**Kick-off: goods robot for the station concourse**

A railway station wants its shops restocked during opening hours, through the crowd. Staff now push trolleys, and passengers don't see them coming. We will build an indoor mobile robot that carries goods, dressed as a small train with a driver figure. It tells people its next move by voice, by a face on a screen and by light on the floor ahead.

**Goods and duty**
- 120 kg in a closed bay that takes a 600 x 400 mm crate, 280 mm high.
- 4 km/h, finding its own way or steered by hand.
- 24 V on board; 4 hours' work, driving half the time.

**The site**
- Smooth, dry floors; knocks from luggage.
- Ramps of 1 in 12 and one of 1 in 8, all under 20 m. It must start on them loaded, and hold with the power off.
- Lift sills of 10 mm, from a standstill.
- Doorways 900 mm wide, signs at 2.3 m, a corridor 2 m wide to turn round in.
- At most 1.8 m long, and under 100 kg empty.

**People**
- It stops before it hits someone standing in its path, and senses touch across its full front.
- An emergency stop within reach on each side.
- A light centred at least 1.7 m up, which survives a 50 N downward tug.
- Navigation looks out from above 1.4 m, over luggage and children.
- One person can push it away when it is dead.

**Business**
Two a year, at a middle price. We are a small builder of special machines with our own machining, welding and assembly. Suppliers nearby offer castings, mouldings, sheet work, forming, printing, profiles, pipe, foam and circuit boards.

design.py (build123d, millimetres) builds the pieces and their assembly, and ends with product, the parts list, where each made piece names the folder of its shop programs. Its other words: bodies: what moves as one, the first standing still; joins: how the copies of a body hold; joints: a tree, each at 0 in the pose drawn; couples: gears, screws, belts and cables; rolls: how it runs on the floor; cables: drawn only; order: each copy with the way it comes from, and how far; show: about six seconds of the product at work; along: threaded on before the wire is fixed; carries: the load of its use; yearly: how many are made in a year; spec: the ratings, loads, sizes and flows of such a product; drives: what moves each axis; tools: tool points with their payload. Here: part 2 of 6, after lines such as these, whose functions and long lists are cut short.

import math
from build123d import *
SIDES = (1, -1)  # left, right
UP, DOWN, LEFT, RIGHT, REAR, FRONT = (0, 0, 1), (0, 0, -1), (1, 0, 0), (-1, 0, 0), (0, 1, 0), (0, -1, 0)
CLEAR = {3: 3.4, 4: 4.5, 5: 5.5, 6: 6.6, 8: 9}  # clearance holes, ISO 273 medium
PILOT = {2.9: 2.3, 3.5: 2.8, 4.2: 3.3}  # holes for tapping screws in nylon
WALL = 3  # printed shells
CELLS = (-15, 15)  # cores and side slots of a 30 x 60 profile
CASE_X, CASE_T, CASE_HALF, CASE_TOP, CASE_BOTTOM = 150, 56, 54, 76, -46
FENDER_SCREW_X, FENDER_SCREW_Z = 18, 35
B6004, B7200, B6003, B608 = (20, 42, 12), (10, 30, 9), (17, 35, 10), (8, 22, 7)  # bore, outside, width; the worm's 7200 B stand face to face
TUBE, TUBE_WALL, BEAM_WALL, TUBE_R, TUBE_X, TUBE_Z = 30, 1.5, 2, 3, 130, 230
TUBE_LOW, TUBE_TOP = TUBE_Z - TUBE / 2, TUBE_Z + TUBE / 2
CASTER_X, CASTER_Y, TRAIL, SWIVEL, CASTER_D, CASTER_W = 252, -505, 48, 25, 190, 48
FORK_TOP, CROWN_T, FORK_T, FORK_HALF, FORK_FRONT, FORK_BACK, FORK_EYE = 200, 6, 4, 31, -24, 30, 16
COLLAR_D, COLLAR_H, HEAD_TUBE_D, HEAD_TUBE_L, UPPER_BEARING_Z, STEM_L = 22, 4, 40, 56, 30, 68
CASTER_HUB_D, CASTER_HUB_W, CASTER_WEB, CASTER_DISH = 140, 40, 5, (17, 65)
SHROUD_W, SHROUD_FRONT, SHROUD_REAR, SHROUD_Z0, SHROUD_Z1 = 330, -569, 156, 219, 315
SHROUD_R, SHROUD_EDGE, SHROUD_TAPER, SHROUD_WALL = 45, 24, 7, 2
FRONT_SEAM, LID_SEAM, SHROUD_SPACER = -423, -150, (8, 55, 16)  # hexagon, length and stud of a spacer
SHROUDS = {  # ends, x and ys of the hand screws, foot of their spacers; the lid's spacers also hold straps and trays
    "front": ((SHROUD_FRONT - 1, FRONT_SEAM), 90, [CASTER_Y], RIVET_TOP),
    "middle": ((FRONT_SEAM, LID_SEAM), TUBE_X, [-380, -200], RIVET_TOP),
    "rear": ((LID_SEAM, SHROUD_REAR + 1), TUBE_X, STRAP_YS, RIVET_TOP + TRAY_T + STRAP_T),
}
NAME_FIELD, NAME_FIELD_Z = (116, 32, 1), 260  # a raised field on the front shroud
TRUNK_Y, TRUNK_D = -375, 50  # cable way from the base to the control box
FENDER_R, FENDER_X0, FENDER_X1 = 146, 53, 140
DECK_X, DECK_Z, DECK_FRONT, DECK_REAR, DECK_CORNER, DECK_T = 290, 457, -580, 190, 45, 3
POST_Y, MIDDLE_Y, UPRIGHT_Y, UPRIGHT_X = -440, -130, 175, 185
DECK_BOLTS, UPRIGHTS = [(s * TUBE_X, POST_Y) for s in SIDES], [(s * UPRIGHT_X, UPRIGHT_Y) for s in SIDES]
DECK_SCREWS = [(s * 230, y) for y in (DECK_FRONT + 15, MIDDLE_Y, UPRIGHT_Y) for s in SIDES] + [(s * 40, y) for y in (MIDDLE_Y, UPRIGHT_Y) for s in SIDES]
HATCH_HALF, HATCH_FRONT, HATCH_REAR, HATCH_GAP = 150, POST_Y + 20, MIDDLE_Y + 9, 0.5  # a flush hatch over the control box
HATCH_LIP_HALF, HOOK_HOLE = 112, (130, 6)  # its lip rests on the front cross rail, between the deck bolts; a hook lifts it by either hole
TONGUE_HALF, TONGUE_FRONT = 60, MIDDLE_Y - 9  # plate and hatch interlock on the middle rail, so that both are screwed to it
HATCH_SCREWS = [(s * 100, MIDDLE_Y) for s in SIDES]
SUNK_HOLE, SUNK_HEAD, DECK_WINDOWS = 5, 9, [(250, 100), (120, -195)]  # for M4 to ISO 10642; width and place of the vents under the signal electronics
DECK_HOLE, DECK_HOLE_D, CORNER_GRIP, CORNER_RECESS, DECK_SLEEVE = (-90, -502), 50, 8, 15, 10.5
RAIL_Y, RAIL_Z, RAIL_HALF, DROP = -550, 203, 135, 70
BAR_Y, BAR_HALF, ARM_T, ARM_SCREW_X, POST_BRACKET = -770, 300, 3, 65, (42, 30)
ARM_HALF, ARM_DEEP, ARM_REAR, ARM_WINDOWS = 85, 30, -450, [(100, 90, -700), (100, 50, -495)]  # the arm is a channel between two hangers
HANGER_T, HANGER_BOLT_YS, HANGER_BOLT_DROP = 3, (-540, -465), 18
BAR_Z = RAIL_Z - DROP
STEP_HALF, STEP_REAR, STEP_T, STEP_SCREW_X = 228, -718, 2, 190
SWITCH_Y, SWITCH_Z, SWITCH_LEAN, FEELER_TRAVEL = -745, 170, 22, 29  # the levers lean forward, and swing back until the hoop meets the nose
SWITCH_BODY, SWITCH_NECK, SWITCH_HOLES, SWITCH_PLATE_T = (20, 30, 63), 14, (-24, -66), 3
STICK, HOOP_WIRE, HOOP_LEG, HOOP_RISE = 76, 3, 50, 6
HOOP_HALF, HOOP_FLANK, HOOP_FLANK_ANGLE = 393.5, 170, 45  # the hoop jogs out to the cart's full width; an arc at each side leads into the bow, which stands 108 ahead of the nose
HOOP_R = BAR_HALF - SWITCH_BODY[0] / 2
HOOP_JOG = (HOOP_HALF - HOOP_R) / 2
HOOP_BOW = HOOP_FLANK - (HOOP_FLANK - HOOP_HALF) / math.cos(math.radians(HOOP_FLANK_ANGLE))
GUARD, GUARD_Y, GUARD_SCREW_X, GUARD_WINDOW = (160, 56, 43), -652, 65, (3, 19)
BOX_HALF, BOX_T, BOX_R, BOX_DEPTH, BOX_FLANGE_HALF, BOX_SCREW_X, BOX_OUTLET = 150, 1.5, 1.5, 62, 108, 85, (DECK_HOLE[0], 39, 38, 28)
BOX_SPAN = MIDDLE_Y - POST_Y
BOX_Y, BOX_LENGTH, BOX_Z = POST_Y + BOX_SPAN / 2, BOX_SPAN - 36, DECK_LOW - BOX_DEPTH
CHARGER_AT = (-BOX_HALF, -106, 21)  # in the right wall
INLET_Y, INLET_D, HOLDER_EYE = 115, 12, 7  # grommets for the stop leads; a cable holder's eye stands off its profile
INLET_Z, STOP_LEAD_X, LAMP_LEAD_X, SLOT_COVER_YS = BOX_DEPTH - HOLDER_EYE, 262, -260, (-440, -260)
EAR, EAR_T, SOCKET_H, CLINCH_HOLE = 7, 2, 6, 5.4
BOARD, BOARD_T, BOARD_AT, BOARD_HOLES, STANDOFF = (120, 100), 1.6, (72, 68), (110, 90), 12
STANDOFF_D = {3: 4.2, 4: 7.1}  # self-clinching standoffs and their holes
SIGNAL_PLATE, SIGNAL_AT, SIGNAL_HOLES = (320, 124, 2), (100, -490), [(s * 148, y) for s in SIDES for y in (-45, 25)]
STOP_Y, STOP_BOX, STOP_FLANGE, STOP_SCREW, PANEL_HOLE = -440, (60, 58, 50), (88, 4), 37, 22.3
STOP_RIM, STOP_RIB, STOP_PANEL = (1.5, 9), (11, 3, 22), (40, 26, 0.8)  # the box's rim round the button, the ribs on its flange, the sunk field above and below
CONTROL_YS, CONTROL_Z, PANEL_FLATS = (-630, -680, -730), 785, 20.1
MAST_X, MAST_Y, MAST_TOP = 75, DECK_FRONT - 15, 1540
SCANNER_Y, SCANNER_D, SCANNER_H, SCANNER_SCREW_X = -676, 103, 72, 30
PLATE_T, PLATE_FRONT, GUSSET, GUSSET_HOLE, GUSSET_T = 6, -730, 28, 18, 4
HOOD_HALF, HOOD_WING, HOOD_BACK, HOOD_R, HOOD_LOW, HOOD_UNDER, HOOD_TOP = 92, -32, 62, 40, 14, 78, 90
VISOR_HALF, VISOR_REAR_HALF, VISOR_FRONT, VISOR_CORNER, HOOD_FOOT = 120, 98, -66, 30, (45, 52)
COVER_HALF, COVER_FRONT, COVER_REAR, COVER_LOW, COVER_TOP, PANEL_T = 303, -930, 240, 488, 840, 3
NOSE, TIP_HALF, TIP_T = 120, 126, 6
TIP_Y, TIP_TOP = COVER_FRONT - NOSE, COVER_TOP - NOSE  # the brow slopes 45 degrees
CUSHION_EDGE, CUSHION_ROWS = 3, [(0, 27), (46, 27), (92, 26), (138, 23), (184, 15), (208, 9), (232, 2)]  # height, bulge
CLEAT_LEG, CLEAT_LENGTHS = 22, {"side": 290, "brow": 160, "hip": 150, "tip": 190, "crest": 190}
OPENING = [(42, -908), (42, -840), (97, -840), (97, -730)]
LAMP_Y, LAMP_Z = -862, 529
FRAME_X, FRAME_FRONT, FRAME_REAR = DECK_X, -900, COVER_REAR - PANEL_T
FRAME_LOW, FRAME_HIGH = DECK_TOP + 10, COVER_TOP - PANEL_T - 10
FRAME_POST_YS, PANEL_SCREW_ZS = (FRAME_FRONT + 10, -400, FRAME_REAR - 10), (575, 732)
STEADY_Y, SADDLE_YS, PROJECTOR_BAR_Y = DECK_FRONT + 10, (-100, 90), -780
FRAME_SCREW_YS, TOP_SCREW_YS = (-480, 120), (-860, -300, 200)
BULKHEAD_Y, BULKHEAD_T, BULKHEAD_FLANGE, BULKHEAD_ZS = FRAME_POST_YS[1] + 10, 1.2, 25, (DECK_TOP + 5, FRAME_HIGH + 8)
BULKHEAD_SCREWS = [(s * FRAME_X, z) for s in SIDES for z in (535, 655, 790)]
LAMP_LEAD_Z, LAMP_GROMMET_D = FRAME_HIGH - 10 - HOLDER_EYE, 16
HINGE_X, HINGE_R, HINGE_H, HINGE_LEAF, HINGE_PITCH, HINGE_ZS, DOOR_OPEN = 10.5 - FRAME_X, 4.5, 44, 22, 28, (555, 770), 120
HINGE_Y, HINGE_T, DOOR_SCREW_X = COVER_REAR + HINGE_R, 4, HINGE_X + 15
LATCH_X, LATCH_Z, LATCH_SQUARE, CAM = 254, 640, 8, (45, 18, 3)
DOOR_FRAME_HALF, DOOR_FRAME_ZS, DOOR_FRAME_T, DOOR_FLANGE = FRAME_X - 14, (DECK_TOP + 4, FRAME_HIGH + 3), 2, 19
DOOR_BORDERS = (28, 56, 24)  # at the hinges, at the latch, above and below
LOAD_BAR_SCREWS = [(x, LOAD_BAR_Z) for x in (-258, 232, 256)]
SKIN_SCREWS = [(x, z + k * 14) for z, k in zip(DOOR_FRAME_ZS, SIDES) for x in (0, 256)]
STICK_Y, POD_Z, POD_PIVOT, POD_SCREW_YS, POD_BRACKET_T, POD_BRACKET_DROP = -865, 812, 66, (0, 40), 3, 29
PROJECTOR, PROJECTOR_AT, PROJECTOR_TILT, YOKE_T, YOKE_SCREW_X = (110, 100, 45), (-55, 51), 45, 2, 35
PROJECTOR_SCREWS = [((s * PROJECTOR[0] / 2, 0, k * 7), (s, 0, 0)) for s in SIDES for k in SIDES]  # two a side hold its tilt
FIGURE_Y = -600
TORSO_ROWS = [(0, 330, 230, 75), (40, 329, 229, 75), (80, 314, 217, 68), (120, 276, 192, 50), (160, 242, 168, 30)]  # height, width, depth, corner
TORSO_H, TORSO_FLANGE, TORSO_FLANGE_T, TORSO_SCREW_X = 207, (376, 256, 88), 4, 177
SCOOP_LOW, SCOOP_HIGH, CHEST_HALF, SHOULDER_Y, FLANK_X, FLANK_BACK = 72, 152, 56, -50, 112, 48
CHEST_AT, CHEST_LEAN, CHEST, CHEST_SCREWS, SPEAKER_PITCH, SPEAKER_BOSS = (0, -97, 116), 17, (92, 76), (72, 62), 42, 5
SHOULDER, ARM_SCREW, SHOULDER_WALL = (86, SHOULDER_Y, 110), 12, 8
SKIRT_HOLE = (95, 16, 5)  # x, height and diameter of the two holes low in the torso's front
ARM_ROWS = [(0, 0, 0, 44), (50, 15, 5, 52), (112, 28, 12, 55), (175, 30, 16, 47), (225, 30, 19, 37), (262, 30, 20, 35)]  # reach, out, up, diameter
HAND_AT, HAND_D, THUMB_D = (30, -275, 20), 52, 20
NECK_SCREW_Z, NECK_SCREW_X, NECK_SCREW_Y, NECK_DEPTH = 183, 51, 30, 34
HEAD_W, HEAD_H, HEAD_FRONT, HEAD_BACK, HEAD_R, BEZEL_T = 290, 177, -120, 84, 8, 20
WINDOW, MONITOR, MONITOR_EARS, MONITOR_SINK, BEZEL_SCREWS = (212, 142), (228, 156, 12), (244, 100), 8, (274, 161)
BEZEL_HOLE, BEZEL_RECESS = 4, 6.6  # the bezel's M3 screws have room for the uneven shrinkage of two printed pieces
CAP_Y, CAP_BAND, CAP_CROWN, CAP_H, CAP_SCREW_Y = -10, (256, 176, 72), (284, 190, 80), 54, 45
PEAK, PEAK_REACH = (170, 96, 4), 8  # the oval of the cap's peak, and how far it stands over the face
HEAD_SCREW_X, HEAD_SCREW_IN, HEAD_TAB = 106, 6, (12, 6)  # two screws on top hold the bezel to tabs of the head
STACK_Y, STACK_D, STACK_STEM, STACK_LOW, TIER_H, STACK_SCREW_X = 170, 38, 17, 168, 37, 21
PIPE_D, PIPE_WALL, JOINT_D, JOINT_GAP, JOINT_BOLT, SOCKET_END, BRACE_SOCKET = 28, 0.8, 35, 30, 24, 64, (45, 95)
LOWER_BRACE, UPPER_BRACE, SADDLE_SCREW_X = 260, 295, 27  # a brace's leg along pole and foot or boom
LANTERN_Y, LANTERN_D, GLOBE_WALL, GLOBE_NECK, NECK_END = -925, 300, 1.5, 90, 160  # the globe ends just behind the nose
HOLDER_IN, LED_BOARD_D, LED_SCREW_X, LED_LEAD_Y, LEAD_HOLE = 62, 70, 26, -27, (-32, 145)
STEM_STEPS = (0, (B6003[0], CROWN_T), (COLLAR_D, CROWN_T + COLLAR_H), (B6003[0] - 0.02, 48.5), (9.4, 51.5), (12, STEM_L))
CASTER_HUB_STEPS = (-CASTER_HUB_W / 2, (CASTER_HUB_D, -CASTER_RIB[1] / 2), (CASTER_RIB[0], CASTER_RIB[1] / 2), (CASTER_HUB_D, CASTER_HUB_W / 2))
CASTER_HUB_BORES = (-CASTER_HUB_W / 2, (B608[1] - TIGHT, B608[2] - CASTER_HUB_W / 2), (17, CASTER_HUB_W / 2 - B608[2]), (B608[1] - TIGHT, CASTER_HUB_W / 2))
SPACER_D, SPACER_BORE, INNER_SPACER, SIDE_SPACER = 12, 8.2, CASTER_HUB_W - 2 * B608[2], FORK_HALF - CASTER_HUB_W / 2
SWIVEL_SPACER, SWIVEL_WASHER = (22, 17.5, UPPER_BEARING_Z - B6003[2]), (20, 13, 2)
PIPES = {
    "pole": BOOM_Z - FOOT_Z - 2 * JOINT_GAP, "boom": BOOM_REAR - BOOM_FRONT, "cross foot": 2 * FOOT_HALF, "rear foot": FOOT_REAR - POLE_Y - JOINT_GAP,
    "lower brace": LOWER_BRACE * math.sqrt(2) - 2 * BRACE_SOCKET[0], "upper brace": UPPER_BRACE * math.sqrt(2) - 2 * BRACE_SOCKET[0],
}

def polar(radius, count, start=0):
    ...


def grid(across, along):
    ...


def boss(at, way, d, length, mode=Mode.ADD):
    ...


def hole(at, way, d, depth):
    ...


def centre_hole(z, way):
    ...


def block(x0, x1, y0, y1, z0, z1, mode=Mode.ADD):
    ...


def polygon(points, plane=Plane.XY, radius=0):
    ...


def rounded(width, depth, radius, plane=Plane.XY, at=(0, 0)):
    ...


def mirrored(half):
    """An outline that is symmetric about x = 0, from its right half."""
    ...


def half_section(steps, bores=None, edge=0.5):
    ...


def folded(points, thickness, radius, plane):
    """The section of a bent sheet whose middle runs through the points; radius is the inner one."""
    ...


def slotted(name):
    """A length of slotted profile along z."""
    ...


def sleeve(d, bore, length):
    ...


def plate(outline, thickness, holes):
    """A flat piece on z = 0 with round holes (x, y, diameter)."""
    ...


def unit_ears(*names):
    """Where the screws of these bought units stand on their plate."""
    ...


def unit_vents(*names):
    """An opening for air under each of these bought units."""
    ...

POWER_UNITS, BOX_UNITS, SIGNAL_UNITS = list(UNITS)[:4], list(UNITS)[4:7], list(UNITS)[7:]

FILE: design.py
def make_fender():
    low = CASE_TOP
    with BuildPart() as fender:
        with BuildSketch(Plane.XY.offset(FENDER_X0)):
            Circle(FENDER_R)
        extrude(amount=FENDER_X1 - FENDER_X0)
        fillet(fender.edges().group_by(Axis.Z)[-1], 8)
        with BuildPart(mode=Mode.SUBTRACT) as room:
            boss((0, 0, FENDER_X0 + WALL), UP, 2 * (FENDER_R - WALL), FENDER_X1 - FENDER_X0 - 2 * WALL)
            fillet(room.edges().group_by(Axis.Z)[-1], 8 - WALL)
        hole((0, 0, FENDER_X1), DOWN, 2 * FENDER_R - 18, WALL + 1)
        block(-FENDER_R, FENDER_R, -FENDER_R, low + 4, 0, FENDER_X1, Mode.SUBTRACT)
        block(-30, 30, low, low + 4, FENDER_SCREW_Z - 10, FENDER_X0 + WALL)  # foot on the gear case
        for s in SIDES:
            extrude(polygon([(low + 4, FENDER_SCREW_Z - 10), (low + 34, FENDER_X0), (low + 4, FENDER_X0)], Plane.YZ.offset(s * 28.5)), 1.5, both=True)
            hole((s * FENDER_SCREW_X, low, FENDER_SCREW_Z), REAR, CLEAR[4], 4)
    return fender.part


# ---------------------------------------------------------------- casters

FORK_DROP = FORK_TOP - CASTER_D / 2


def make_fork_crown():
    return plate(polygon(mirrored([(FORK_HALF, FORK_FRONT), (FORK_HALF, FORK_BACK)])), CROWN_T, [(0, 0, B6003[0] + 0.2)])


def make_fork_leg():
    """x points to the rear and y up, from the top of the crown."""
    with BuildSketch() as outline:
        with BuildLine():
            top = Polyline((FORK_FRONT, -30), (FORK_FRONT, 0), (FORK_BACK, 0), (FORK_BACK, -30))
            eye = CenterArc((TRAIL, -FORK_DROP), FORK_EYE, 215, 170)
            Line(top @ 0, eye @ 0)
            Line(top @ 1, eye @ 1)
        make_face()
    return plate(outline.sketch, FORK_T, [(TRAIL, -FORK_DROP, 8.4)])


def make_caster_stem():
    with BuildPart() as stem:
        revolve(half_section(STEM_STEPS), Axis.Z)
        centre_hole(STEM_L, DOWN)
    return stem.part


def make_caster_hub():
    with BuildPart() as hub:
        revolve(half_section(CASTER_HUB_STEPS, CASTER_HUB_BORES), Axis.Z)
        dish = sleeve(2 * CASTER_DISH[1], 2 * CASTER_DISH[0], (CASTER_HUB_W - CASTER_WEB) / 2)
        with Locations((0, 0, CASTER_WEB / 2), (0, 0, -CASTER_HUB_W / 2)):
            add(dish, mode=Mode.SUBTRACT)
    return hub.part


def make_inner_spacer():
    return sleeve(SPACER_D, SPACER_BORE, INNER_SPACER)


def make_swivel_spacer():
    return sleeve(*SWIVEL_SPACER)


def make_side_spacer():
    return sleeve(SPACER_D, SPACER_BORE, SIDE_SPACER)


# ---------------------------------------------------------------- shrouds, on z = 0 at their lower edge

def shroud_body(wall):
    with BuildPart() as body:
        base = rounded(SHROUD_W - 2 * wall, SHROUD_REAR - SHROUD_FRONT - 2 * wall, SHROUD_R - wall, at=(0, (SHROUD_FRONT + SHROUD_REAR) / 2))
        extrude(base, SHROUD_Z1 - SHROUD_Z0 - wall, taper=SHROUD_TAPER)
        fillet(body.faces().sort_by(Axis.Z)[-1].edges(), SHROUD_EDGE - wall)
    return body.part


def shroud(which):
    (front, rear), x, ys, foot = SHROUDS[which]
    high, rest = SHROUD_Z1 - SHROUD_Z0, foot + SHROUD_SPACER[1] - SHROUD_Z0
    with BuildPart() as shell:
        add(shroud_body(0))
        add(shroud_body(SHROUD_WALL), mode=Mode.SUBTRACT)
        block(-SHROUD_W, SHROUD_W, front + 0.5, rear - 0.5, -1, high + 1, Mode.INTERSECT)
        for at in [(s * x, y, rest) for y in ys for s in SIDES]:  # solid bosses between hand screws and spacers
            boss(at, UP, 21, high - rest + 0.5)
            hole(at, UP, CLEAR[5] + 0.5, high)
    return shell.part


def make_front_shroud():
    """It lifts over the caster beam and comes off forward."""
    up, lean = NAME_FIELD_Z - SHROUD_Z0, math.tan(math.radians(SHROUD_TAPER))
    with BuildPart() as shell:
        add(shroud("front"))
        extrude(rounded(*NAME_FIELD[:2], 3, Plane((0, SHROUD_FRONT + up * lean, up), LEFT, (0, -1, lean))), NAME_FIELD[2], both=True)
        block(-SHROUD_W, SHROUD_W, CASTER_Y - TUBE / 2 - 4, CASTER_Y + TUBE / 2 + 4, 0, TUBE_TOP - SHROUD_Z0 + 1, Mode.SUBTRACT)
        for s in SIDES:
            extrude(rounded(TUBE + 3, 2 * TUBE + 3, TUBE_R, at=(s * TUBE_X, POST_Y + TUBE / 2)), SHROUD_Z1, mode=Mode.SUBTRACT)
    return shell.part


def make_middle_shroud():
    """It covers the power units, and follows the lid backward; the cables leave by a slot."""
    with BuildPart() as shell:
        add(shroud("middle"))
        extrude(rounded(TRUNK_D, 4 * TRUNK_D, TRUNK_D / 2 - 1, at=(0, TRUNK_Y - 1.5 * TRUNK_D)), SHROUD_Z1, mode=Mode.SUBTRACT)
    return shell.part


def make_battery_lid():
    """It lifts over the rear tube and comes off backward."""
    with BuildPart() as shell:
        add(shroud("rear"))
        block(-SHROUD_W, SHROUD_W, SHROUD_REAR - SHROUD_R, SHROUD_REAR, 0, TUBE_TOP - SHROUD_Z0 + 2, Mode.SUBTRACT)
    return shell.part


# ---------------------------------------------------------------- bumper

def make_bumper_rail():
    return slotted("bumper rail")


def make_bumper_post():
    return slotted("bumper post")


def make_bumper_bar():
    return slotted("bumper bar")


def make_bumper_arm():
    """A channel, open downward, with its top on z = 0; its flanges taper toward the bar."""
    mid, side, front = ARM_T / 2, ARM_HALF - ARM_T / 2, BAR_Y - 13
    with BuildPart() as arm:
        extrude(folded(mirrored([(side, -ARM_DEEP), (side, -mid)]), ARM_T, ARM_T, Plane.XZ.offset(-front)), ARM_REAR - front, dir=REAR)
        extrude(polygon([(front, -18), (HANGER_BOLT_YS[0] - 60, -ARM_DEEP), (front, -ARM_DEEP)], Plane.YZ), ARM_HALF, both=True, mode=Mode.SUBTRACT)
        for width, length, y in ARM_WINDOWS:
            extrude(rounded(width, length, 12, at=(0, y)), -ARM_T, mode=Mode.SUBTRACT)
        for c, s in zip(CELLS, SIDES):
            hole((c, RAIL_Y, 0), DOWN, CLEAR[8], ARM_T)
            hole((s * ARM_SCREW_X, BAR_Y, 0), DOWN, CLEAR[6], ARM_T)
            hole((s * GUARD_SCREW_X, GUARD_Y, 0), DOWN, CLEAR[5], ARM_T)
        for y in HANGER_BOLT_YS:
            hole((-ARM_HALF, y, -HANGER_BOLT_DROP), LEFT, CLEAR[8], 2 * ARM_HALF)
    return arm.part


def make_bumper_plate():
    outline = polygon(mirrored([(STEP_HALF, -15), (STEP_HALF, STEP_REAR - BAR_Y)]), radius=3)
    return plate(outline, STEP_T, [(s * STEP_SCREW_X, 0, CLEAR[6]) for s in SIDES])


def make_switch_plate():
    """It closes the end of the bar, whose core is its origin; x points to the rear and y up."""
    screws = [(Location((SWITCH_Y - BAR_Y, SWITCH_Z - BAR_Z), SWITCH_LEAN) * Pos(0, along)).position for along in SWITCH_HOLES]
    outline = polygon([(-15, 15), (-15, -15), (24, -15), (40, -46), (71, -33), (43, 34), (14, 24)], radius=4)
    return plate(outline, SWITCH_PLATE_T, [(0, 0, CLEAR[8]), *[(p.X, p.Y, CLEAR[4]) for p in screws]])


HOOP_BENDS = [(HOOP_JOG, -90), (HOOP_JOG, 90), (HOOP_FLANK, HOOP_FLANK_ANGLE), (HOOP_BOW, 180 - 2 * HOOP_FLANK_ANGLE), (HOOP_FLANK, HOOP_FLANK_ANGLE), (HOOP_JOG, 90), (HOOP_JOG, -90)]


def make_feeler_hoop():
    with BuildPart() as hoop:
        with BuildLine() as path:
            run = Line((HOOP_R, 0), (HOOP_R, -HOOP_LEG))
            for radius, angle in HOOP_BENDS:
                run = JernArc(run @ 1, run % 1, radius, -angle)
            Line(run @ 1, (-HOOP_R, 0))
        with BuildSketch(Plane((HOOP_R, 0, 0), z_dir=FRONT)):
            Circle(HOOP_WIRE / 2)
        sweep(path=path.line)
    return hoop.part


# ---------------------------------------------------------------- deck and mast

def make_deck_side_rail():
    return slotted("deck side rail")


def make_deck_cross_rail():
    return slotted("deck cross rail")


def make_deck_front_rail():
    return slotted("deck front rail")


def make_upright():
    return slotted("upright")


def make_mast_post():
    return slotted("mast post")


def make_deck_corner():
    """A quarter round about the origin, between +x and +y."""
    core = DECK_CORNER - 15
    with BuildPart() as corner:
        with BuildSketch():
            Circle(DECK_CORNER)
            Circle(DECK_CORNER - 30, mode=Mode.SUBTRACT)
            Rectangle(DECK_CORNER, DECK_CORNER, align=Align.MIN, mode=Mode.INTERSECT)
        extrude(amount=30, both=True)
        for c in CELLS:
            for at, way in (((core, 0, c), REAR), ((0, core, c), LEFT)):
                hole(at, way, CLEAR[8], DECK_CORNER)
                hole(Vector(at) + Vector(way) * CORNER_GRIP, way, CORNER_RECESS, DECK_CORNER)
    return corner.part


FRAME_SCREWS = [(s * FRAME_X, y) for s in SIDES for y in FRAME_SCREW_YS]
SIGNAL_POSTS = [(SIGNAL_AT[0] + x, SIGNAL_AT[1] + y) for x, y in SIGNAL_HOLES]


def deck_sheet(outline, holes, screws):
    with BuildPart() as sheet:
        add(plate(outline, DECK_T, holes))
        with Locations(*[(x, y, DECK_T) for x, y in screws]):
            CounterSinkHole(SUNK_HOLE / 2, SUNK_HEAD / 2, counter_sink_angle=90)
    return sheet.part


def hatch_outline(gap):
    lip, side, notch, front, rear = HATCH_LIP_HALF - gap, HATCH_HALF - gap, TONGUE_HALF + gap, HATCH_FRONT + gap, HATCH_REAR - gap
    return polygon(mirrored([(lip, POST_Y + gap), (lip, front), (side, front), (side, rear), (notch, rear), (notch, TONGUE_FRONT - gap)]), radius=3)


def make_deck_plate():
    """It reaches back to the door."""
    with BuildSketch() as outline:
        add(polygon(mirrored([(DECK_X + 9, DECK_FRONT + 2), (DECK_X + 9, FRAME_REAR - 1)])))
        fillet(outline.vertices().group_by(Axis.Y)[0], DECK_CORNER - 2)
        fillet(outline.vertices().group_by(Axis.Y)[-1], 3)
        add(hatch_outline(0), mode=Mode.SUBTRACT)
        for width, x in DECK_WINDOWS:
            add(rounded(width, 80, 12, at=(x, DECK_HOLE[1])), mode=Mode.SUBTRACT)
    holes = [(DECK_BOLTS, CLEAR[8]), (FRAME_SCREWS, CLEAR[5]), (SIGNAL_POSTS, STANDOFF_D[4]), ([DECK_HOLE], DECK_HOLE_D)]
    return deck_sheet(outline.sketch, [(x, y, d) for places, d in holes for x, y in places], DECK_SCREWS)


def make_deck_hatch():
    """It lies on two cross rails, and is drawn back from under the bulkhead and out through the door; every socket of the control box is under it."""
    return deck_sheet(hatch_outline(HATCH_GAP), [(s * HOOK_HOLE[0], MIDDLE_Y, HOOK_HOLE[1]) for s in SIDES], HATCH_SCREWS)


BOARD_POSTS = [(BOARD_AT[0] + x, BOARD_AT[1] + y) for x, y in grid(*BOARD_HOLES)]


def make_control_box():
    """A folded tray under two cross rails; its sides reach up to the deck hatch, which is its lid."""
    mid, bend = BOX_T / 2, BOX_R + BOX_T
    end, side = BOX_LENGTH / 2 - mid, BOX_HALF - mid
    with BuildPart() as box:
        hat = [(BOX_SPAN / 2 + 13, BOX_DEPTH - mid), (end, BOX_DEPTH - mid), (end, mid)]
        extrude(folded(mirrored(hat), BOX_T, BOX_R, Plane.YZ), BOX_HALF - bend - 1, both=True)
        for s in SIDES:  # the flanges stop short of the deck posts
            block(s * BOX_FLANGE_HALF, s * BOX_HALF, -BOX_SPAN, BOX_SPAN, BOX_DEPTH - bend - 1, BOX_DEPTH, Mode.SUBTRACT)
        extrude(folded([(-side, BOX_DEPTH + 56), (-side, mid), (side, mid), (side, BOX_DEPTH + 56)], BOX_T, BOX_R, Plane.XZ), BOX_LENGTH / 2 - bend - 1, both=True)
        for x, y in grid(2 * BOX_SCREW_X, BOX_SPAN):
            hole((x, y, BOX_DEPTH), DOWN, 7, BOX_T)
        for x, y in unit_ears(*BOX_UNITS):
            hole((x, y, 0), UP, CLINCH_HOLE, BOX_T)
        for x, y in BOARD_POSTS:
            hole((x, y, 0), UP, STANDOFF_D[3], BOX_T)
        hole((0, TRUNK_Y - BOX_Y, 0), UP, TRUNK_D, BOX_T)
        extrude(rounded(*BOX_OUTLET[2:], 7, Plane.XZ.offset(end), BOX_OUTLET[:2]), BOX_T, both=True, mode=Mode.SUBTRACT)  # cables to the front
        hole(CHARGER_AT, LEFT, PANEL_HOLE, BOX_T)
        hole((-BOX_HALF, INLET_Y, INLET_Z), LEFT, INLET_D, 2 * BOX_HALF)
        with BuildSketch(Plane.YZ):  # vents in both sides
            with Locations((40, 36)):
                with GridLocations(16, 0, 8, 1):
                    SlotOverall(36, 6, rotation=90)
        extrude(amount=BOX_HALF, both=True, mode=Mode.SUBTRACT)
    return box.part


def make_interface_board():
    return plate(rounded(*BOARD, 3), BOARD_T, [(x, y, 3.2) for x, y in grid(*BOARD_HOLES)])


def make_signal_plate():
    holes = [*[(x, y, CLEAR[4]) for x, y in SIGNAL_HOLES], *[(x, y, CLINCH_HOLE) for x, y in unit_ears(*SIGNAL_UNITS)]]
    with BuildSketch() as outline:
        RectangleRounded(*SIGNAL_PLATE[:2], 6)
        add(unit_vents(*SIGNAL_UNITS), mode=Mode.SUBTRACT)
    return plate(outline.sketch, SIGNAL_PLATE[2], holes)


def make_stop_box():
    """Open toward the deck rail; x points to the rear."""
    length, height, depth = STOP_BOX
    with BuildPart() as box:
        extrude(rounded(length, height, 6), depth)
        extrude(rounded(length + 2 * STOP_RIM[0], height, 6, Plane.XY.offset(depth)), -STOP_RIM[1])
        fillet(box.edges().group_by(Axis.Z)[-1], 3)
        extrude(rounded(STOP_FLANGE[0], height, 6), STOP_FLANGE[1])
        reach, thick, rise = STOP_RIB
        rib = mirrored([(length / 2 + reach, STOP_FLANGE[1]), (length / 2, rise)])
        for s in SIDES:
            extrude(polygon(rib, Plane.XZ.offset(s * (height / 2 - 5))), thick / 2, both=True)
            extrude(rounded(*STOP_PANEL[:2], 2, Plane.XZ.offset(s * height / 2), (0, depth / 2 - 2)), STOP_PANEL[2], both=True, mode=Mode.SUBTRACT)
        extrude(rounded(length - 2 * WALL, height - 2 * WALL, 3), depth - WALL, mode=Mode.SUBTRACT)
        hole((0, 0, depth), DOWN, PANEL_HOLE, WALL)
        hole((-length / 2, 0, depth / 2), LEFT, 12.4, WALL)  # M12 gland
        for s in SIDES:
            hole((s * STOP_SCREW, s * CELLS[1], 0), UP, CLEAR[5], STOP_FLANGE[1])
    return box.part


GUSSET_SCREWS = [(s * x, y) for s in SIDES for x, y in ((MAST_X, MAST_Y - 15 - GUSSET_HOLE), (MAST_X - 15 - GUSSET_HOLE, MAST_Y))]
HOOD_SCREWS = [(s * HOOD_FOOT[0], SCANNER_Y + HOOD_FOOT[1]) for s in SIDES]
SCANNER_SCREWS = [(s * SCANNER_SCREW_X, SCANNER_Y) for s in SIDES]


def make_scanner_plate():
    outline = polygon(mirrored([(45, PLATE_FRONT), (MAST_X + 15, MAST_Y - 55), (MAST_X + 15, MAST_Y + 15)]), radius=4)
    holes = [([(s * MAST_X, MAST_Y) for s in SIDES], CLEAR[8]), (GUSSET_SCREWS, 6), (HOOD_SCREWS, CLEAR[5]), (SCANNER_SCREWS, CLEAR[5])]
    return plate(outline, PLATE_T, [(x, y, d) for places, d in holes for x, y in places])


def make_scanner_hood():
    with BuildPart() as hood:
        with BuildSketch(Plane.XY.offset(HOOD_UNDER)) as visor:
            add(polygon(mirrored([(VISOR_HALF - VISOR_CORNER, VISOR_FRONT), (VISOR_HALF, VISOR_FRONT + VISOR_CORNER), (VISOR_REAR_HALF, HOOD_BACK)])))
            fillet(visor.vertices(), 20)
        extrude(amount=HOOD_TOP - HOOD_UNDER, dir=UP)
        chamfer(hood.edges().group_by(Axis.Z)[-1], 1.5)
        extrude(rounded(2 * HOOD_HALF - 16, 92, 12, Plane.XY.offset(HOOD_UNDER), (0, -7)), HOOD_TOP - HOOD_UNDER - WALL, mode=Mode.SUBTRACT)
        half, back = HOOD_HALF - WALL / 2, HOOD_BACK - WALL / 2
        extrude(folded([(-half, HOOD_WING), (-half, back), (half, back), (half, HOOD_WING)], WALL, HOOD_R - WALL, Plane.XY.offset(HOOD_LOW)), HOOD_UNDER - HOOD_LOW, dir=UP)
        for s in SIDES:
            boss((s * HOOD_FOOT[0], HOOD_FOOT[1], 0), UP, 16, HOOD_UNDER)
            hole((s * HOOD_FOOT[0], HOOD_FOOT[1], 0), UP, PILOT[4.2], 14)
        block(-8, 8, HOOD_BACK - 2 * WALL, HOOD_BACK, 0, HOOD_LOW + 14, Mode.SUBTRACT)  # the scanner's lead
    return hood.part


# ---------------------------------------------------------------- cover

def make_lower_frame_rail():
    return slotted("lower frame rail")


def make_upper_frame_rail():
    return slotted("upper frame rail")


def make_frame_post():
    return slotted("frame post")


def make_frame_bar():
    return slotted("frame bar")


def panel(corners, bevels, holes=(), openings=(), thickness=PANEL_T):
    """Routed sheet, outer face on z = 0 and inner face up; the edge after each corner (counter-clockwise) has that bevel."""
    with BuildPart() as sheet:
        extrude(polygon(corners), thickness, dir=UP)
        for a, b, bevel in zip(corners, corners[1:] + corners[:1], bevels):
            if bevel:
                out = (Vector(b) - Vector(a)).normalized().cross(Vector(UP))
                split(bisect_by=Plane(origin=a, z_dir=out + Vector(UP) * math.tan(math.radians(bevel))), keep=Keep.BOTTOM)
        for x, y, d in holes:
            hole((x, y, 0), UP, d, thickness)
        for outline in openings:
            extrude(outline, thickness, dir=UP, mode=Mode.SUBTRACT)
    return sheet.part


TOP_SCREWS = [(s * FRAME_X, y) for s in SIDES for y in TOP_SCREW_YS]
TORSO_SCREWS = [(s * TORSO_SCREW_X, STEADY_Y) for s in SIDES]
SADDLE_SCREWS = [(s * SADDLE_SCREW_X, y) for y in SADDLE_YS for s in SIDES]
STACK_SCREWS = [(s * STACK_SCREW_X, STACK_Y) for s in SIDES]
CHEEK_W, BROW_W = math.hypot(COVER_HALF - TIP_HALF, NOSE), math.hypot(NOSE, NOSE)
SIDE_H, COVER_L = COVER_TOP - PANEL_T - COVER_LOW, COVER_REAR - COVER_FRONT


def handed(s, corners, bevels, holes=()):
    """The left panel, or its mirror image."""
    if s > 0:
        return corners, bevels, holes
    return [(-x, y) for x, y in corners[::-1]], bevels[-2::-1] + bevels[-1:], [(-x, y, d) for x, y, d in holes]


def side_panel(s):
    holes = [(COVER_FRONT - y, z - COVER_LOW, CLEAR[4]) for y in FRAME_POST_YS for z in PANEL_SCREW_ZS] + [(COVER_FRONT - LAMP_Y, LAMP_Z - COVER_LOW, PANEL_HOLE)]
    holes += [(COVER_FRONT - y, CONTROL_Z - COVER_LOW, PANEL_HOLE) for y in CONTROL_YS[1:] if s < 0]
    return handed(s, [(-COVER_L, 0), (0, 0), (0, SIDE_H), (-COVER_L, SIDE_H)], [0, 30, 0, 0], holes)


def cheek(s):
    return handed(s, [(0, 0), (CHEEK_W, 0), (CHEEK_W, TIP_TOP - COVER_LOW), (0, COVER_TOP - COVER_LOW)], [0, 41, 30, 30])


def flatted_hole(x, z):
    """Its flats keep a latch or a key switch from turning."""
    with BuildSketch() as outline:
        with Locations((x, z - COVER_LOW)):
            Circle(PANEL_HOLE / 2)
            Rectangle(PANEL_FLATS, 2 * PANEL_HOLE, mode=Mode.INTERSECT)
    return outline.sketch


HINGE_SCREW_ZS = [z + k * HINGE_PITCH / 2 for z in HINGE_ZS for k in SIDES]
DOOR_HOLES = [(x, z - COVER_LOW, CLEAR[4]) for x, z in [(DOOR_SCREW_X, z) for z in HINGE_SCREW_ZS] + SKIN_SCREWS + LOAD_BAR_SCREWS]
DOOR_XS = (HINGE_X + 1, COVER_HALF - PANEL_T - 1)
PANELS = {  # corners, bevels, holes, openings, thickness
    "top panel": (mirrored([(COVER_HALF, COVER_FRONT), (COVER_HALF, COVER_REAR)]), [0, 0, 0, 45],
                  [(-x, y, CLEAR[4]) for x, y in TOP_SCREWS + TORSO_SCREWS + SADDLE_SCREWS + STACK_SCREWS] + [(0, STACK_Y, 12), (-LEAD_HOLE[0], LEAD_HOLE[1], 10)],
                  [polygon(mirrored(OPENING), radius=4), rounded(2 * MAST_X + 40, 62, 4, at=(0, MAST_Y - 14))]),
    "left side panel": side_panel(1), "right side panel": (*side_panel(-1), [flatted_hole(CONTROL_YS[0] - COVER_FRONT, CONTROL_Z)]),
    "left cheek": cheek(1), "right cheek": cheek(-1),
    "brow": (mirrored([(TIP_HALF, -BROW_W), (COVER_HALF, 0)]), [30, 0, 30, 45]),
    "tip plate": (mirrored([(TIP_HALF, 0), (TIP_HALF, TIP_TOP - COVER_LOW)]), [0, 0, 0, 0], [], [], TIP_T),
    "rear panel": ([(DOOR_XS[0], 0), (DOOR_XS[1], 0), (DOOR_XS[1], SIDE_H - 1.5), (DOOR_XS[0], SIDE_H - 1.5)], [0, 0, 0, 0],
                   DOOR_HOLES, [flatted_hole(LATCH_X, LATCH_Z)]),
}


def make_top_panel():
    return panel(*PANELS["top panel"])


def make_left_side_panel():
    return panel(*PANELS["left side panel"])


def make_right_side_panel():
    return panel(*PANELS["right side panel"])


def make_left_cheek():
    return panel(*PANELS["left cheek"])


def make_right_cheek():
    return panel(*PANELS["right cheek"])


def make_brow():
    return panel(*PANELS["brow"])


def make_tip_plate():
    return panel(*PANELS["tip plate"])


def make_rear_panel():
    return panel(*PANELS["rear panel"])


def make_door_frame():
    """It lies on the door's inner face, at z = 0, with its four flanges up; y runs up from the door's lower edge."""
    (low, high), (hinge, latch, rail), mid = (z - COVER_LOW for z in DOOR_FRAME_ZS), DOOR_BORDERS, DOOR_FRAME_T / 2
    side, relief = DOOR_FRAME_HALF - mid, 2 * DOOR_FRAME_T + 1
    with BuildPart() as frame:
        rails = [(low + mid, DOOR_FLANGE), (low + mid, mid), (high - mid, mid), (high - mid, DOOR_FLANGE)]
        extrude(folded(rails, DOOR_FRAME_T, DOOR_FRAME_T, Plane.YZ), DOOR_FRAME_HALF - relief, both=True)
        stiles = mirrored([(side, DOOR_FLANGE), (side, mid)])
        extrude(folded(stiles, DOOR_FRAME_T, DOOR_FRAME_T, Plane.XZ.offset(-(low + high) / 2)), (high - low) / 2 - relief, both=True)
        window = rounded(2 * DOOR_FRAME_HALF - hinge - latch, high - low - 2 * rail, 20, at=((hinge - latch) / 2, (low + high) / 2))
        for opening in (window, flatted_hole(LATCH_X, LATCH_Z)):
            extrude(opening, DOOR_FRAME_T, mode=Mode.SUBTRACT)
        for x, y, d in DOOR_HOLES:
            hole((x, y, 0), UP, d, DOOR_FRAME_T)
    return frame.part


def make_load_bar():
    return slotted("load bar")


def make_bulkhead():
    """The face toward the goods lies on z = 0 and y is up; its flanges point forward, between the frame's rails."""
    (low, high), mid = BULKHEAD_ZS, BULKHEAD_T / 2
    with BuildPart() as wall:
        section = [(low + mid, BULKHEAD_FLANGE), (low + mid, mid), (high - mid, mid), (high - mid, BULKHEAD_FLANGE)]
        extrude(folded(section, BULKHEAD_T, BULKHEAD_T, Plane.YZ), FRAME_X - 13, both=True)
        block(-FRAME_X - 8, FRAME_X + 8, FRAME_LOW + 12, FRAME_HIGH - 12, 0, BULKHEAD_T)
        for x, y in BULKHEAD_SCREWS:
            hole((x, y, 0), UP, CLEAR[4], BULKHEAD_T)
        hole((LAMP_LEAD_X, LAMP_LEAD_Z, 0), UP, LAMP_GROMMET_D, BULKHEAD_T)
    return wall.part


BROW_OUT = Vector(0, -1, 1).normalized()
CHEEK_OUT = {s: Vector(s * NOSE, TIP_HALF - COVER_HALF, 0).normalized() for s in SIDES}
SEAMS = {  # the middle of each cleat's seam, and the outward normals of its two panels
    "side": [(Vector(s * COVER_HALF, COVER_FRONT, 650), Vector(s, 0, 0), CHEEK_OUT[s]) for s in SIDES],
    "brow": [(Vector(s * 140, COVER_FRONT, COVER_TOP), Vector(UP), BROW_OUT) for s in SIDES],
    "hip": [(Vector(s * (COVER_HALF + TIP_HALF) / 2, COVER_FRONT - NOSE / 2, COVER_TOP - NOSE / 2), BROW_OUT, CHEEK_OUT[s]) for s in SIDES],
    "tip": [(Vector(s * TIP_HALF, TIP_Y, (COVER_LOW + TIP_TOP) / 2), Vector(FRONT), CHEEK_OUT[s]) for s in SIDES],
    "crest": [(Vector(0, TIP_Y, TIP_TOP), Vector(FRONT), BROW_OUT)],
}


def cleat(seam):
    """A vee strip behind a seam; its ridge lies along z and points to +x."""
    half = math.radians(SEAMS[seam][0][1].get_angle(SEAMS[seam][0][2]) / 2)
    x, y, inner = -CLEAT_LEG * math.sin(half), CLEAT_LEG * math.cos(half), WALL / math.cos(half)
    with BuildPart() as strip:
        extrude(polygon([(0, 0), (x, y), (x - inner, y), (-inner, 0), (x - inner, -y), (x, -y)]), CLEAT_LENGTHS[seam] / 2, both=True)
    return strip.part


def make_side_cleat():
    return cleat("side")


def make_brow_cleat():
    return cleat("brow")


def make_hip_cleat():
    return cleat("hip")


def make_tip_cleat():
    return cleat("tip")


def make_crest_cleat():
    return cleat("crest")

def make_nose_cushion():
    """Its back lies on z = 0; y runs up the nose."""
    with BuildPart() as cushion:
        for height, bulge in CUSHION_ROWS:
            with BuildSketch(Plane.XZ.offset(-height)):
                with BuildLine():
                    Polyline((-TIP_HALF, CUSHION_EDGE), (-TIP_HALF, 0), (TIP_HALF, 0), (TIP_HALF, CUSHION_EDGE))
                    ThreePointArc((TIP_HALF, CUSHION_EDGE), (0, CUSHION_EDGE + bulge), (-TIP_HALF, CUSHION_EDGE))
                make_face()
        loft()
    return cushion.part


def make_joystick_bracket():
    """Its origin lies on the mast's front, level with its top face."""
    mid, reach, tip, half = POD_BRACKET_T / 2, STICK_Y - MAST_Y + 15, FRAME_FRONT + 2 - MAST_Y + 15, MAST_X + 15
    with BuildPart() as bracket:
        extrude(folded([(-mid, -POD_BRACKET_DROP - 16), (-mid, -mid), (tip - 1, -mid)], POD_BRACKET_T, POD_BRACKET_T, Plane.YZ), half, both=True)
        extrude(polygon(mirrored([(30, tip), (half, -60), (half, 1)])), 60, both=True, mode=Mode.INTERSECT)
        for s in SIDES:
            hole((s * MAST_X, 0, -POD_BRACKET_DROP), FRONT, CLEAR[6], POD_BRACKET_T)
        for y in POD_SCREW_YS:
            hole((0, reach + y, 0), DOWN, CLEAR[5], POD_BRACKET_T)
        hole((0, -45, 0), DOWN, 40, POD_BRACKET_T)  # cables to the figure
    return bracket.part


def make_projector_yoke():
    half, (y, z) = PROJECTOR[0] / 2 + YOKE_T / 2, PROJECTOR_AT
    with BuildPart() as yoke:
        extrude(folded([(-half, 2 * z), (-half, YOKE_T / 2), (half, YOKE_T / 2), (half, 2 * z)], YOKE_T, YOKE_T, Plane.XZ), 100, both=True)
        with BuildSketch(Plane.YZ):
            with BuildLine():
                foot = Polyline((-20, 14), (-20, -1), (20, -1), (20, 14))
                eye = CenterArc((y, z), 14, 60, 160)
                Line(foot @ 1, eye @ 0)
                Line(foot @ 0, eye @ 1)
            make_face()
        extrude(amount=2 * half, both=True, mode=Mode.INTERSECT)
        for at, way in PROJECTOR_SCREWS:
            hole((Location((0, y, z), (PROJECTOR_TILT, 0, 0)) * Pos(*at)).position, way, CLEAR[5], YOKE_T)
        for s in SIDES:
            hole((s * YOKE_SCREW_X, 0, 0), UP, CLEAR[4], YOKE_T)
    return yoke.part


# ---------------------------------------------------------------- figure

def torso_body(wall):
    with BuildPart() as body:
        loft([rounded(w - 2 * wall, d - 2 * wall, r - wall, Plane.XY.offset(z)) for z, w, d, r in TORSO_ROWS])
        z, w, d, r = TORSO_ROWS[-1]
        extrude(rounded(w - 2 * wall, d - 2 * wall, r - wall, Plane.XY.offset(z)), TORSO_H - z)
        for s in SIDES:  # the scoops in which the arms sit
            far, low, high = TORSO_ROWS[0][1], SCOOP_LOW - wall, SCOOP_HIGH + wall
            with BuildSketch(Plane.XZ.offset(-SHOULDER_Y - wall)) as front:
                add(polygon([(s * (CHEST_HALF - wall), low), (s * far, low), (s * far, high), (s * (CHEST_HALF - wall), high)]))
                fillet(front.vertices().group_by(Axis.Y)[0], 24 + wall)
            extrude(amount=far, dir=FRONT, mode=Mode.SUBTRACT)
            with BuildSketch(Plane.YZ.offset(s * (FLANK_X - wall))) as flank:
                add(polygon([(SHOULDER_Y - 30, low), (FLANK_BACK + wall, low), (FLANK_BACK + wall, high), (SHOULDER_Y - 30, high)]))
                fillet(flank.vertices().group_by(Axis.Y)[0].sort_by(Axis.X)[-1], 20 + wall)
            extrude(amount=far, dir=(s, 0, 0), mode=Mode.SUBTRACT)
    return body.part


CHEST_PLANE = Plane(origin=CHEST_AT, x_dir=LEFT, z_dir=(0, -math.cos(math.radians(CHEST_LEAN)), math.sin(math.radians(CHEST_LEAN))))
NECK_W, NECK_D, NECK_R = TORSO_ROWS[-1][1:]
NECK_SCREWS = [((s * NECK_SCREW_X, -NECK_D / 2, NECK_SCREW_Z), FRONT) for s in SIDES] + [((s * NECK_W / 2, NECK_SCREW_Y, NECK_SCREW_Z), (s, 0, 0)) for s in SIDES]
ARM_SCREWS = [(s * SHOULDER[0], SHOULDER_Y + SHOULDER_WALL, SHOULDER[2] + k * ARM_SCREW) for s in SIDES for k in SIDES]


def make_torso():
    with BuildPart() as torso:
        add(torso_body(0))
        extrude(rounded(*TORSO_FLANGE), TORSO_FLANGE_T)
        extrude(rounded(NECK_W + 5, NECK_D + 5, NECK_R + 2.5, Plane.XY.offset(TORSO_ROWS[-1][0] - 2)), 10)  # collar
        add(torso_body(WALL), mode=Mode.SUBTRACT)
        for s in SIDES:  # pads behind the arms
            block(s * (CHEST_HALF - 2), s * (FLANK_X - 1), SHOULDER_Y + 1, SHOULDER_Y + SHOULDER_WALL, SCOOP_LOW - 2, SCOOP_HIGH + 2)
        extrude(rounded(CHEST[0] + 8, CHEST[1] + 6, 4, CHEST_PLANE.offset(-1.5)), -10)  # seat of the chest panel
        extrude(rounded(CHEST[0] + 0.6, CHEST[1] + 0.6, 6, CHEST_PLANE.offset(-WALL)), 2 * WALL, mode=Mode.SUBTRACT)
        extrude(rounded(58, 58, 4, CHEST_PLANE), -15, mode=Mode.SUBTRACT)
        for x, y in grid(*CHEST_SCREWS):
            hole(CHEST_PLANE.from_local_coords((x, y, 0)), -CHEST_PLANE.z_dir, PILOT[2.9], 15)
        extrude(rounded(38, 44, 3, Plane.YZ, (-8, 102)), FLANK_X + 1, both=True, mode=Mode.SUBTRACT)  # window in each flank
        for at, way in NECK_SCREWS:
            hole(at, -Vector(way), 4, WALL)
        for at in ARM_SCREWS:
            hole(at, FRONT, 4.6, SHOULDER_WALL)
            hole(at, REAR, 9, TORSO_ROWS[0][2])  # way for the driver
        for x, y in TORSO_SCREWS:
            hole((x, y - FIGURE_Y, 0), UP, CLEAR[4], TORSO_FLANGE_T)
        for s in SIDES:
            hole((s * SKIRT_HOLE[0], 0, SKIRT_HOLE[1]), FRONT, SKIRT_HOLE[2], TORSO_ROWS[0][2])
    return torso.part


def make_chest_panel():
    with BuildPart() as chest:
        extrude(rounded(*CHEST, 6), -WALL)
        for x, y in grid(SPEAKER_PITCH, SPEAKER_PITCH):
            boss((x, y, -WALL), DOWN, 7, SPEAKER_BOSS)
            hole((x, y, -WALL - SPEAKER_BOSS), UP, PILOT[2.9], SPEAKER_BOSS + 1.5)
        with GridLocations(*CHEST_SCREWS, 2, 2):
            Hole(CLEAR[3] / 2)
        with Locations((0, 0), *polar(6, 6), *polar(12, 12), *polar(18, 18)):  # speaker grille
            Hole(1.75)
    return chest.part


def make_left_arm():
    """Its root lies on y = 0 and it reaches to -y."""
    with BuildPart() as arm:
        for wall, rows, mode in ((0, ARM_ROWS, Mode.ADD), (WALL, ARM_ROWS[1:-1], Mode.SUBTRACT)):
            for reach, out, up, d in rows:
                with BuildSketch(Plane.XZ.offset(reach)):
                    with Locations((out, up)):
                        Circle(d / 2 - wall)
            loft(mode=mode)
        with Locations(HAND_AT):
            Sphere(HAND_D / 2)
            with Locations((-HAND_D / 4, 12, HAND_D / 4)):
                Sphere(THUMB_D / 2)
        hole((0, 0, 0), FRONT, 10, ARM_ROWS[1][0] + 5)  # lets the powder out
        for k in SIDES:
            hole((0, 0, k * ARM_SCREW), FRONT, PILOT[4.2], 14)
    return arm.part


def make_right_arm():
    with BuildPart() as arm:
        add(mirror(make_left_arm(), Plane.YZ, mode=Mode.PRIVATE))
    return arm.part


HEAD_SPLIT = HEAD_FRONT + BEZEL_T
HEAD_SCREWS = [(s * HEAD_SCREW_X, HEAD_SPLIT - HEAD_SCREW_IN) for s in SIDES]
CAP_SCREWS = [(0, CAP_Y + k * CAP_SCREW_Y) for k in SIDES]


def make_head():
    """Open to the front, with a spigot that stands in the torso's neck."""
    face = Plane(origin=(0, HEAD_SPLIT, HEAD_H / 2), x_dir=LEFT, z_dir=FRONT)
    with BuildPart() as head:
        extrude(rounded(HEAD_W, HEAD_H, HEAD_R, face), HEAD_SPLIT - HEAD_BACK)
        fillet(head.edges().group_by(Axis.Y)[-1], WALL)
        extrude(rounded(HEAD_W - 2 * WALL, HEAD_H - 2 * WALL, HEAD_R - WALL, face), HEAD_SPLIT - HEAD_BACK + WALL, mode=Mode.SUBTRACT)
        extrude(rounded(NECK_W - 2 * WALL - 0.5, NECK_D - 2 * WALL - 0.5, NECK_R - WALL), -NECK_DEPTH)
        extrude(rounded(NECK_W - 4 * WALL - 0.5, NECK_D - 4 * WALL - 0.5, NECK_R - 2 * WALL, Plane.XY.offset(WALL)), -NECK_DEPTH - WALL, mode=Mode.SUBTRACT)
        for at, way in NECK_SCREWS:
            mouth = Vector(at) - Vector(0, 0, TORSO_H) - Vector(way) * WALL
            boss(mouth - Vector(way), -Vector(way), 10, 10)
            hole(mouth, -Vector(way), PILOT[3.5], 12)
        for x, z in grid(*BEZEL_SCREWS):
            boss((x, HEAD_SPLIT, HEAD_H / 2 + z), REAR, 12, 16)
            hole((x, HEAD_SPLIT, HEAD_H / 2 + z), REAR, 4, 10)  # M3 heat-set insert
        for s in SIDES:
            extrude(rounded(31, 31, 2, Plane.XY.offset(HEAD_H), (s * MAST_X, MAST_Y - FIGURE_Y)), -WALL, mode=Mode.SUBTRACT)
        for x, y in CAP_SCREWS:
            hole((x, y, HEAD_H), DOWN, 4, WALL)
        reach, under = HEAD_TAB[0] / 2, HEAD_H - WALL - 0.1
        for x, y in HEAD_SCREWS:
            block(x - reach, x + reach, y - reach, HEAD_SPLIT, under - HEAD_TAB[1], under)
            block(x - reach, x + reach, HEAD_SPLIT, HEAD_SPLIT + 2 * reach, under - HEAD_TAB[1], HEAD_H - 1)
            hole((x, y, under), DOWN, PILOT[2.9], HEAD_TAB[1])
    return head.part


def make_bezel():
    """The face lies on z = 0 and looks to +z."""
    with BuildPart() as bezel:
        extrude(rounded(HEAD_W, HEAD_H, HEAD_R), -BEZEL_T)
        fillet(bezel.edges().group_by(Axis.Z)[-1], WALL)
        extrude(rounded(HEAD_W - 2 * WALL, HEAD_H - 2 * WALL, HEAD_R - WALL, Plane.XY.offset(-WALL)), -BEZEL_T, mode=Mode.SUBTRACT)
        extrude(rounded(WINDOW[0] + 2 * WALL, WINDOW[1] + 2 * WALL, 7), -MONITOR_SINK)
        extrude(rounded(*WINDOW, 4), -MONITOR_SINK, mode=Mode.SUBTRACT)
        for x, y in grid(*BEZEL_SCREWS):
            boss((x, y, -WALL), DOWN, 12, BEZEL_T - WALL)
            hole((x, y, 0), DOWN, BEZEL_HOLE, BEZEL_T)
            hole((x, y, 0), DOWN, BEZEL_RECESS, 3)
        for x, y in grid(*MONITOR_EARS):
            boss((x, y, -WALL), DOWN, 8, MONITOR_SINK + MONITOR[2] - EAR_T - WALL - 4)
            hole((x, y, -WALL), DOWN, PILOT[2.9], BEZEL_T)
        for x, y in HEAD_SCREWS:
            hole((x, HEAD_H / 2, HEAD_FRONT - y), FRONT, CLEAR[3], WALL)
    return bezel.part


def cap_body(wall):
    with BuildPart() as body:
        extrude(rounded(*(size - k * wall for size, k in zip(CAP_CROWN, (2, 2, 1))), Plane.XY.offset(18 + wall)), CAP_H - 18 - 2 * wall)
        fillet(body.edges().filter_by(Plane.XY), 17 - wall)
        extrude(rounded(*(size - k * wall for size, k in zip(CAP_BAND, (2, 2, 1)))), CAP_H / 2)
    return body.part


def make_cap():
    with BuildPart() as cap:
        extrude(rounded(CAP_BAND[0] + 12, CAP_BAND[1] + 6, CAP_BAND[2] + 3), 10)  # bead round the band
        fillet(cap.edges().group_by(Axis.Z)[-1], 2.8)
        with BuildSketch(Plane.XY.offset(0.5)):
            with Locations((0, HEAD_FRONT - PEAK_REACH - CAP_Y + PEAK[1] / 2)):
                Ellipse(PEAK[0] / 2, PEAK[1] / 2)
        extrude(amount=PEAK[2])
        add(cap_body(0))
        add(cap_body(WALL), mode=Mode.SUBTRACT)
        for x, y in CAP_SCREWS:
            boss((x, y - CAP_Y, 0), UP, 10, CAP_H - 1)
            hole((x, y - CAP_Y, 0), UP, PILOT[3.5], 14)
        for s in SIDES:
            extrude(rounded(31, 31, 2, at=(s * MAST_X, MAST_Y - FIGURE_Y - CAP_Y)), CAP_H, mode=Mode.SUBTRACT)
    return cap.part


# ---------------------------------------------------------------- pole and lantern

def pipe(name):
    return sleeve(PIPE_D, PIPE_D - 2 * PIPE_WALL, PIPES[name])


def make_pole():
    return pipe("pole")


def make_boom():
    return pipe("boom")


def make_cross_foot():
    return pipe("cross foot")


def make_rear_foot():
    return pipe("rear foot")


def make_lower_brace():
    return pipe("lower brace")


def make_upper_brace():
    return pipe("upper brace")


GLOBE_SCREWS, GLOBE_SCREW_IN = polar(1, 3, 90), 8


def make_lantern_holder():
    """A plug in the globe's neck; z points from the neck's end into the globe."""
    plug = GLOBE_NECK - 2 * GLOBE_WALL - 0.4
    with BuildPart() as holder:
        boss((0, 0, 0), DOWN, GLOBE_NECK, WALL)
        add(sleeve(plug, plug - 2 * WALL, 18))
        boss((0, 0, -12), UP, JOINT_D + 1, HOLDER_IN + 7)
        hole((0, 0, -12), UP, PIPE_D + 0.2, HOLDER_IN + 4)
        for s in SIDES:
            boss((s * LED_SCREW_X, 0, 0), UP, 8, HOLDER_IN)
            block(s * 16, s * LED_SCREW_X, -1.5, 1.5, 0, HOLDER_IN - 12)
            hole((s * LED_SCREW_X, 0, HOLDER_IN), DOWN, PILOT[2.9], 11)
        for x, y in GLOBE_SCREWS:
            boss((x * (plug / 2 - 1), y * (plug / 2 - 1), GLOBE_SCREW_IN), (-x, -y, 0), 8, 8)
            hole((x * plug / 2, y * plug / 2, GLOBE_SCREW_IN), (-x, -y, 0), PILOT[2.9], 10)
        hole((0, LED_LEAD_Y, 0), DOWN, 7, WALL)  # the lead
    return holder.part


def make_lantern_board():
    with BuildSketch() as outline:
        Circle(LED_BOARD_D / 2)
    return plate(outline.sketch, BOARD_T, [(s * LED_SCREW_X, 0, 3.2) for s in SIDES])


# ---------------------------------------------------------------- standard parts

HEADS = {  # head diameter, height and key for each thread
    "ISO4762": {3: (5.5, 3, 2.5), 4: (7, 4, 3), 5: (8.5, 5, 4), 6: (10, 6, 5), 8: (13, 8, 6)},
    "ISO7380": {3: (5.7, 1.65, 2), 4: (7.6, 2.2, 2.5), 5: (9.5, 2.75, 3), 6: (10.5, 3.3, 4), 8: (14, 4.4, 5)},
    "TAPPING": {2.9: (5.5, 2.4, 2), 3.5: (6.6, 2.9, 2.5), 4.2: (8, 3.5, 3)},
    "flange": {5: (11.8, 5.4, 8), 6: (14.2, 6.6, 10)},
    "ISO10642": {4: (8.96, 2.48, 2.5)},
    "thumb": {5: (20, 6, 0)},
}
NUTS = {4: (7, 3.2, 5), 8: (13, 6.8, 9.2), 12: (18, 10.8, 14.4)}  # across flats, hexagon, overall; ISO 10511
# A T-nut with a sprung ball, which stays where it is put: width, neck's width, thickness, bevel, neck, length along the slot, ball
T_NUT = {30: (16, 7.8, 4.2, 1.8, 1.6, 20, 5), 20: (10, 5.8, 3.1, 1, 1.3, 16, 3)}


def turned(points, mode=Mode.ADD):
    revolve(polygon(points, Plane.XZ), Axis.Z, mode=mode)


def hexagon(flats, z=0):
    with BuildSketch(Plane.XY.offset(z)) as sketch:
        RegularPolygon(flats / 2, 6, major_radius=False)
    return sketch.sketch
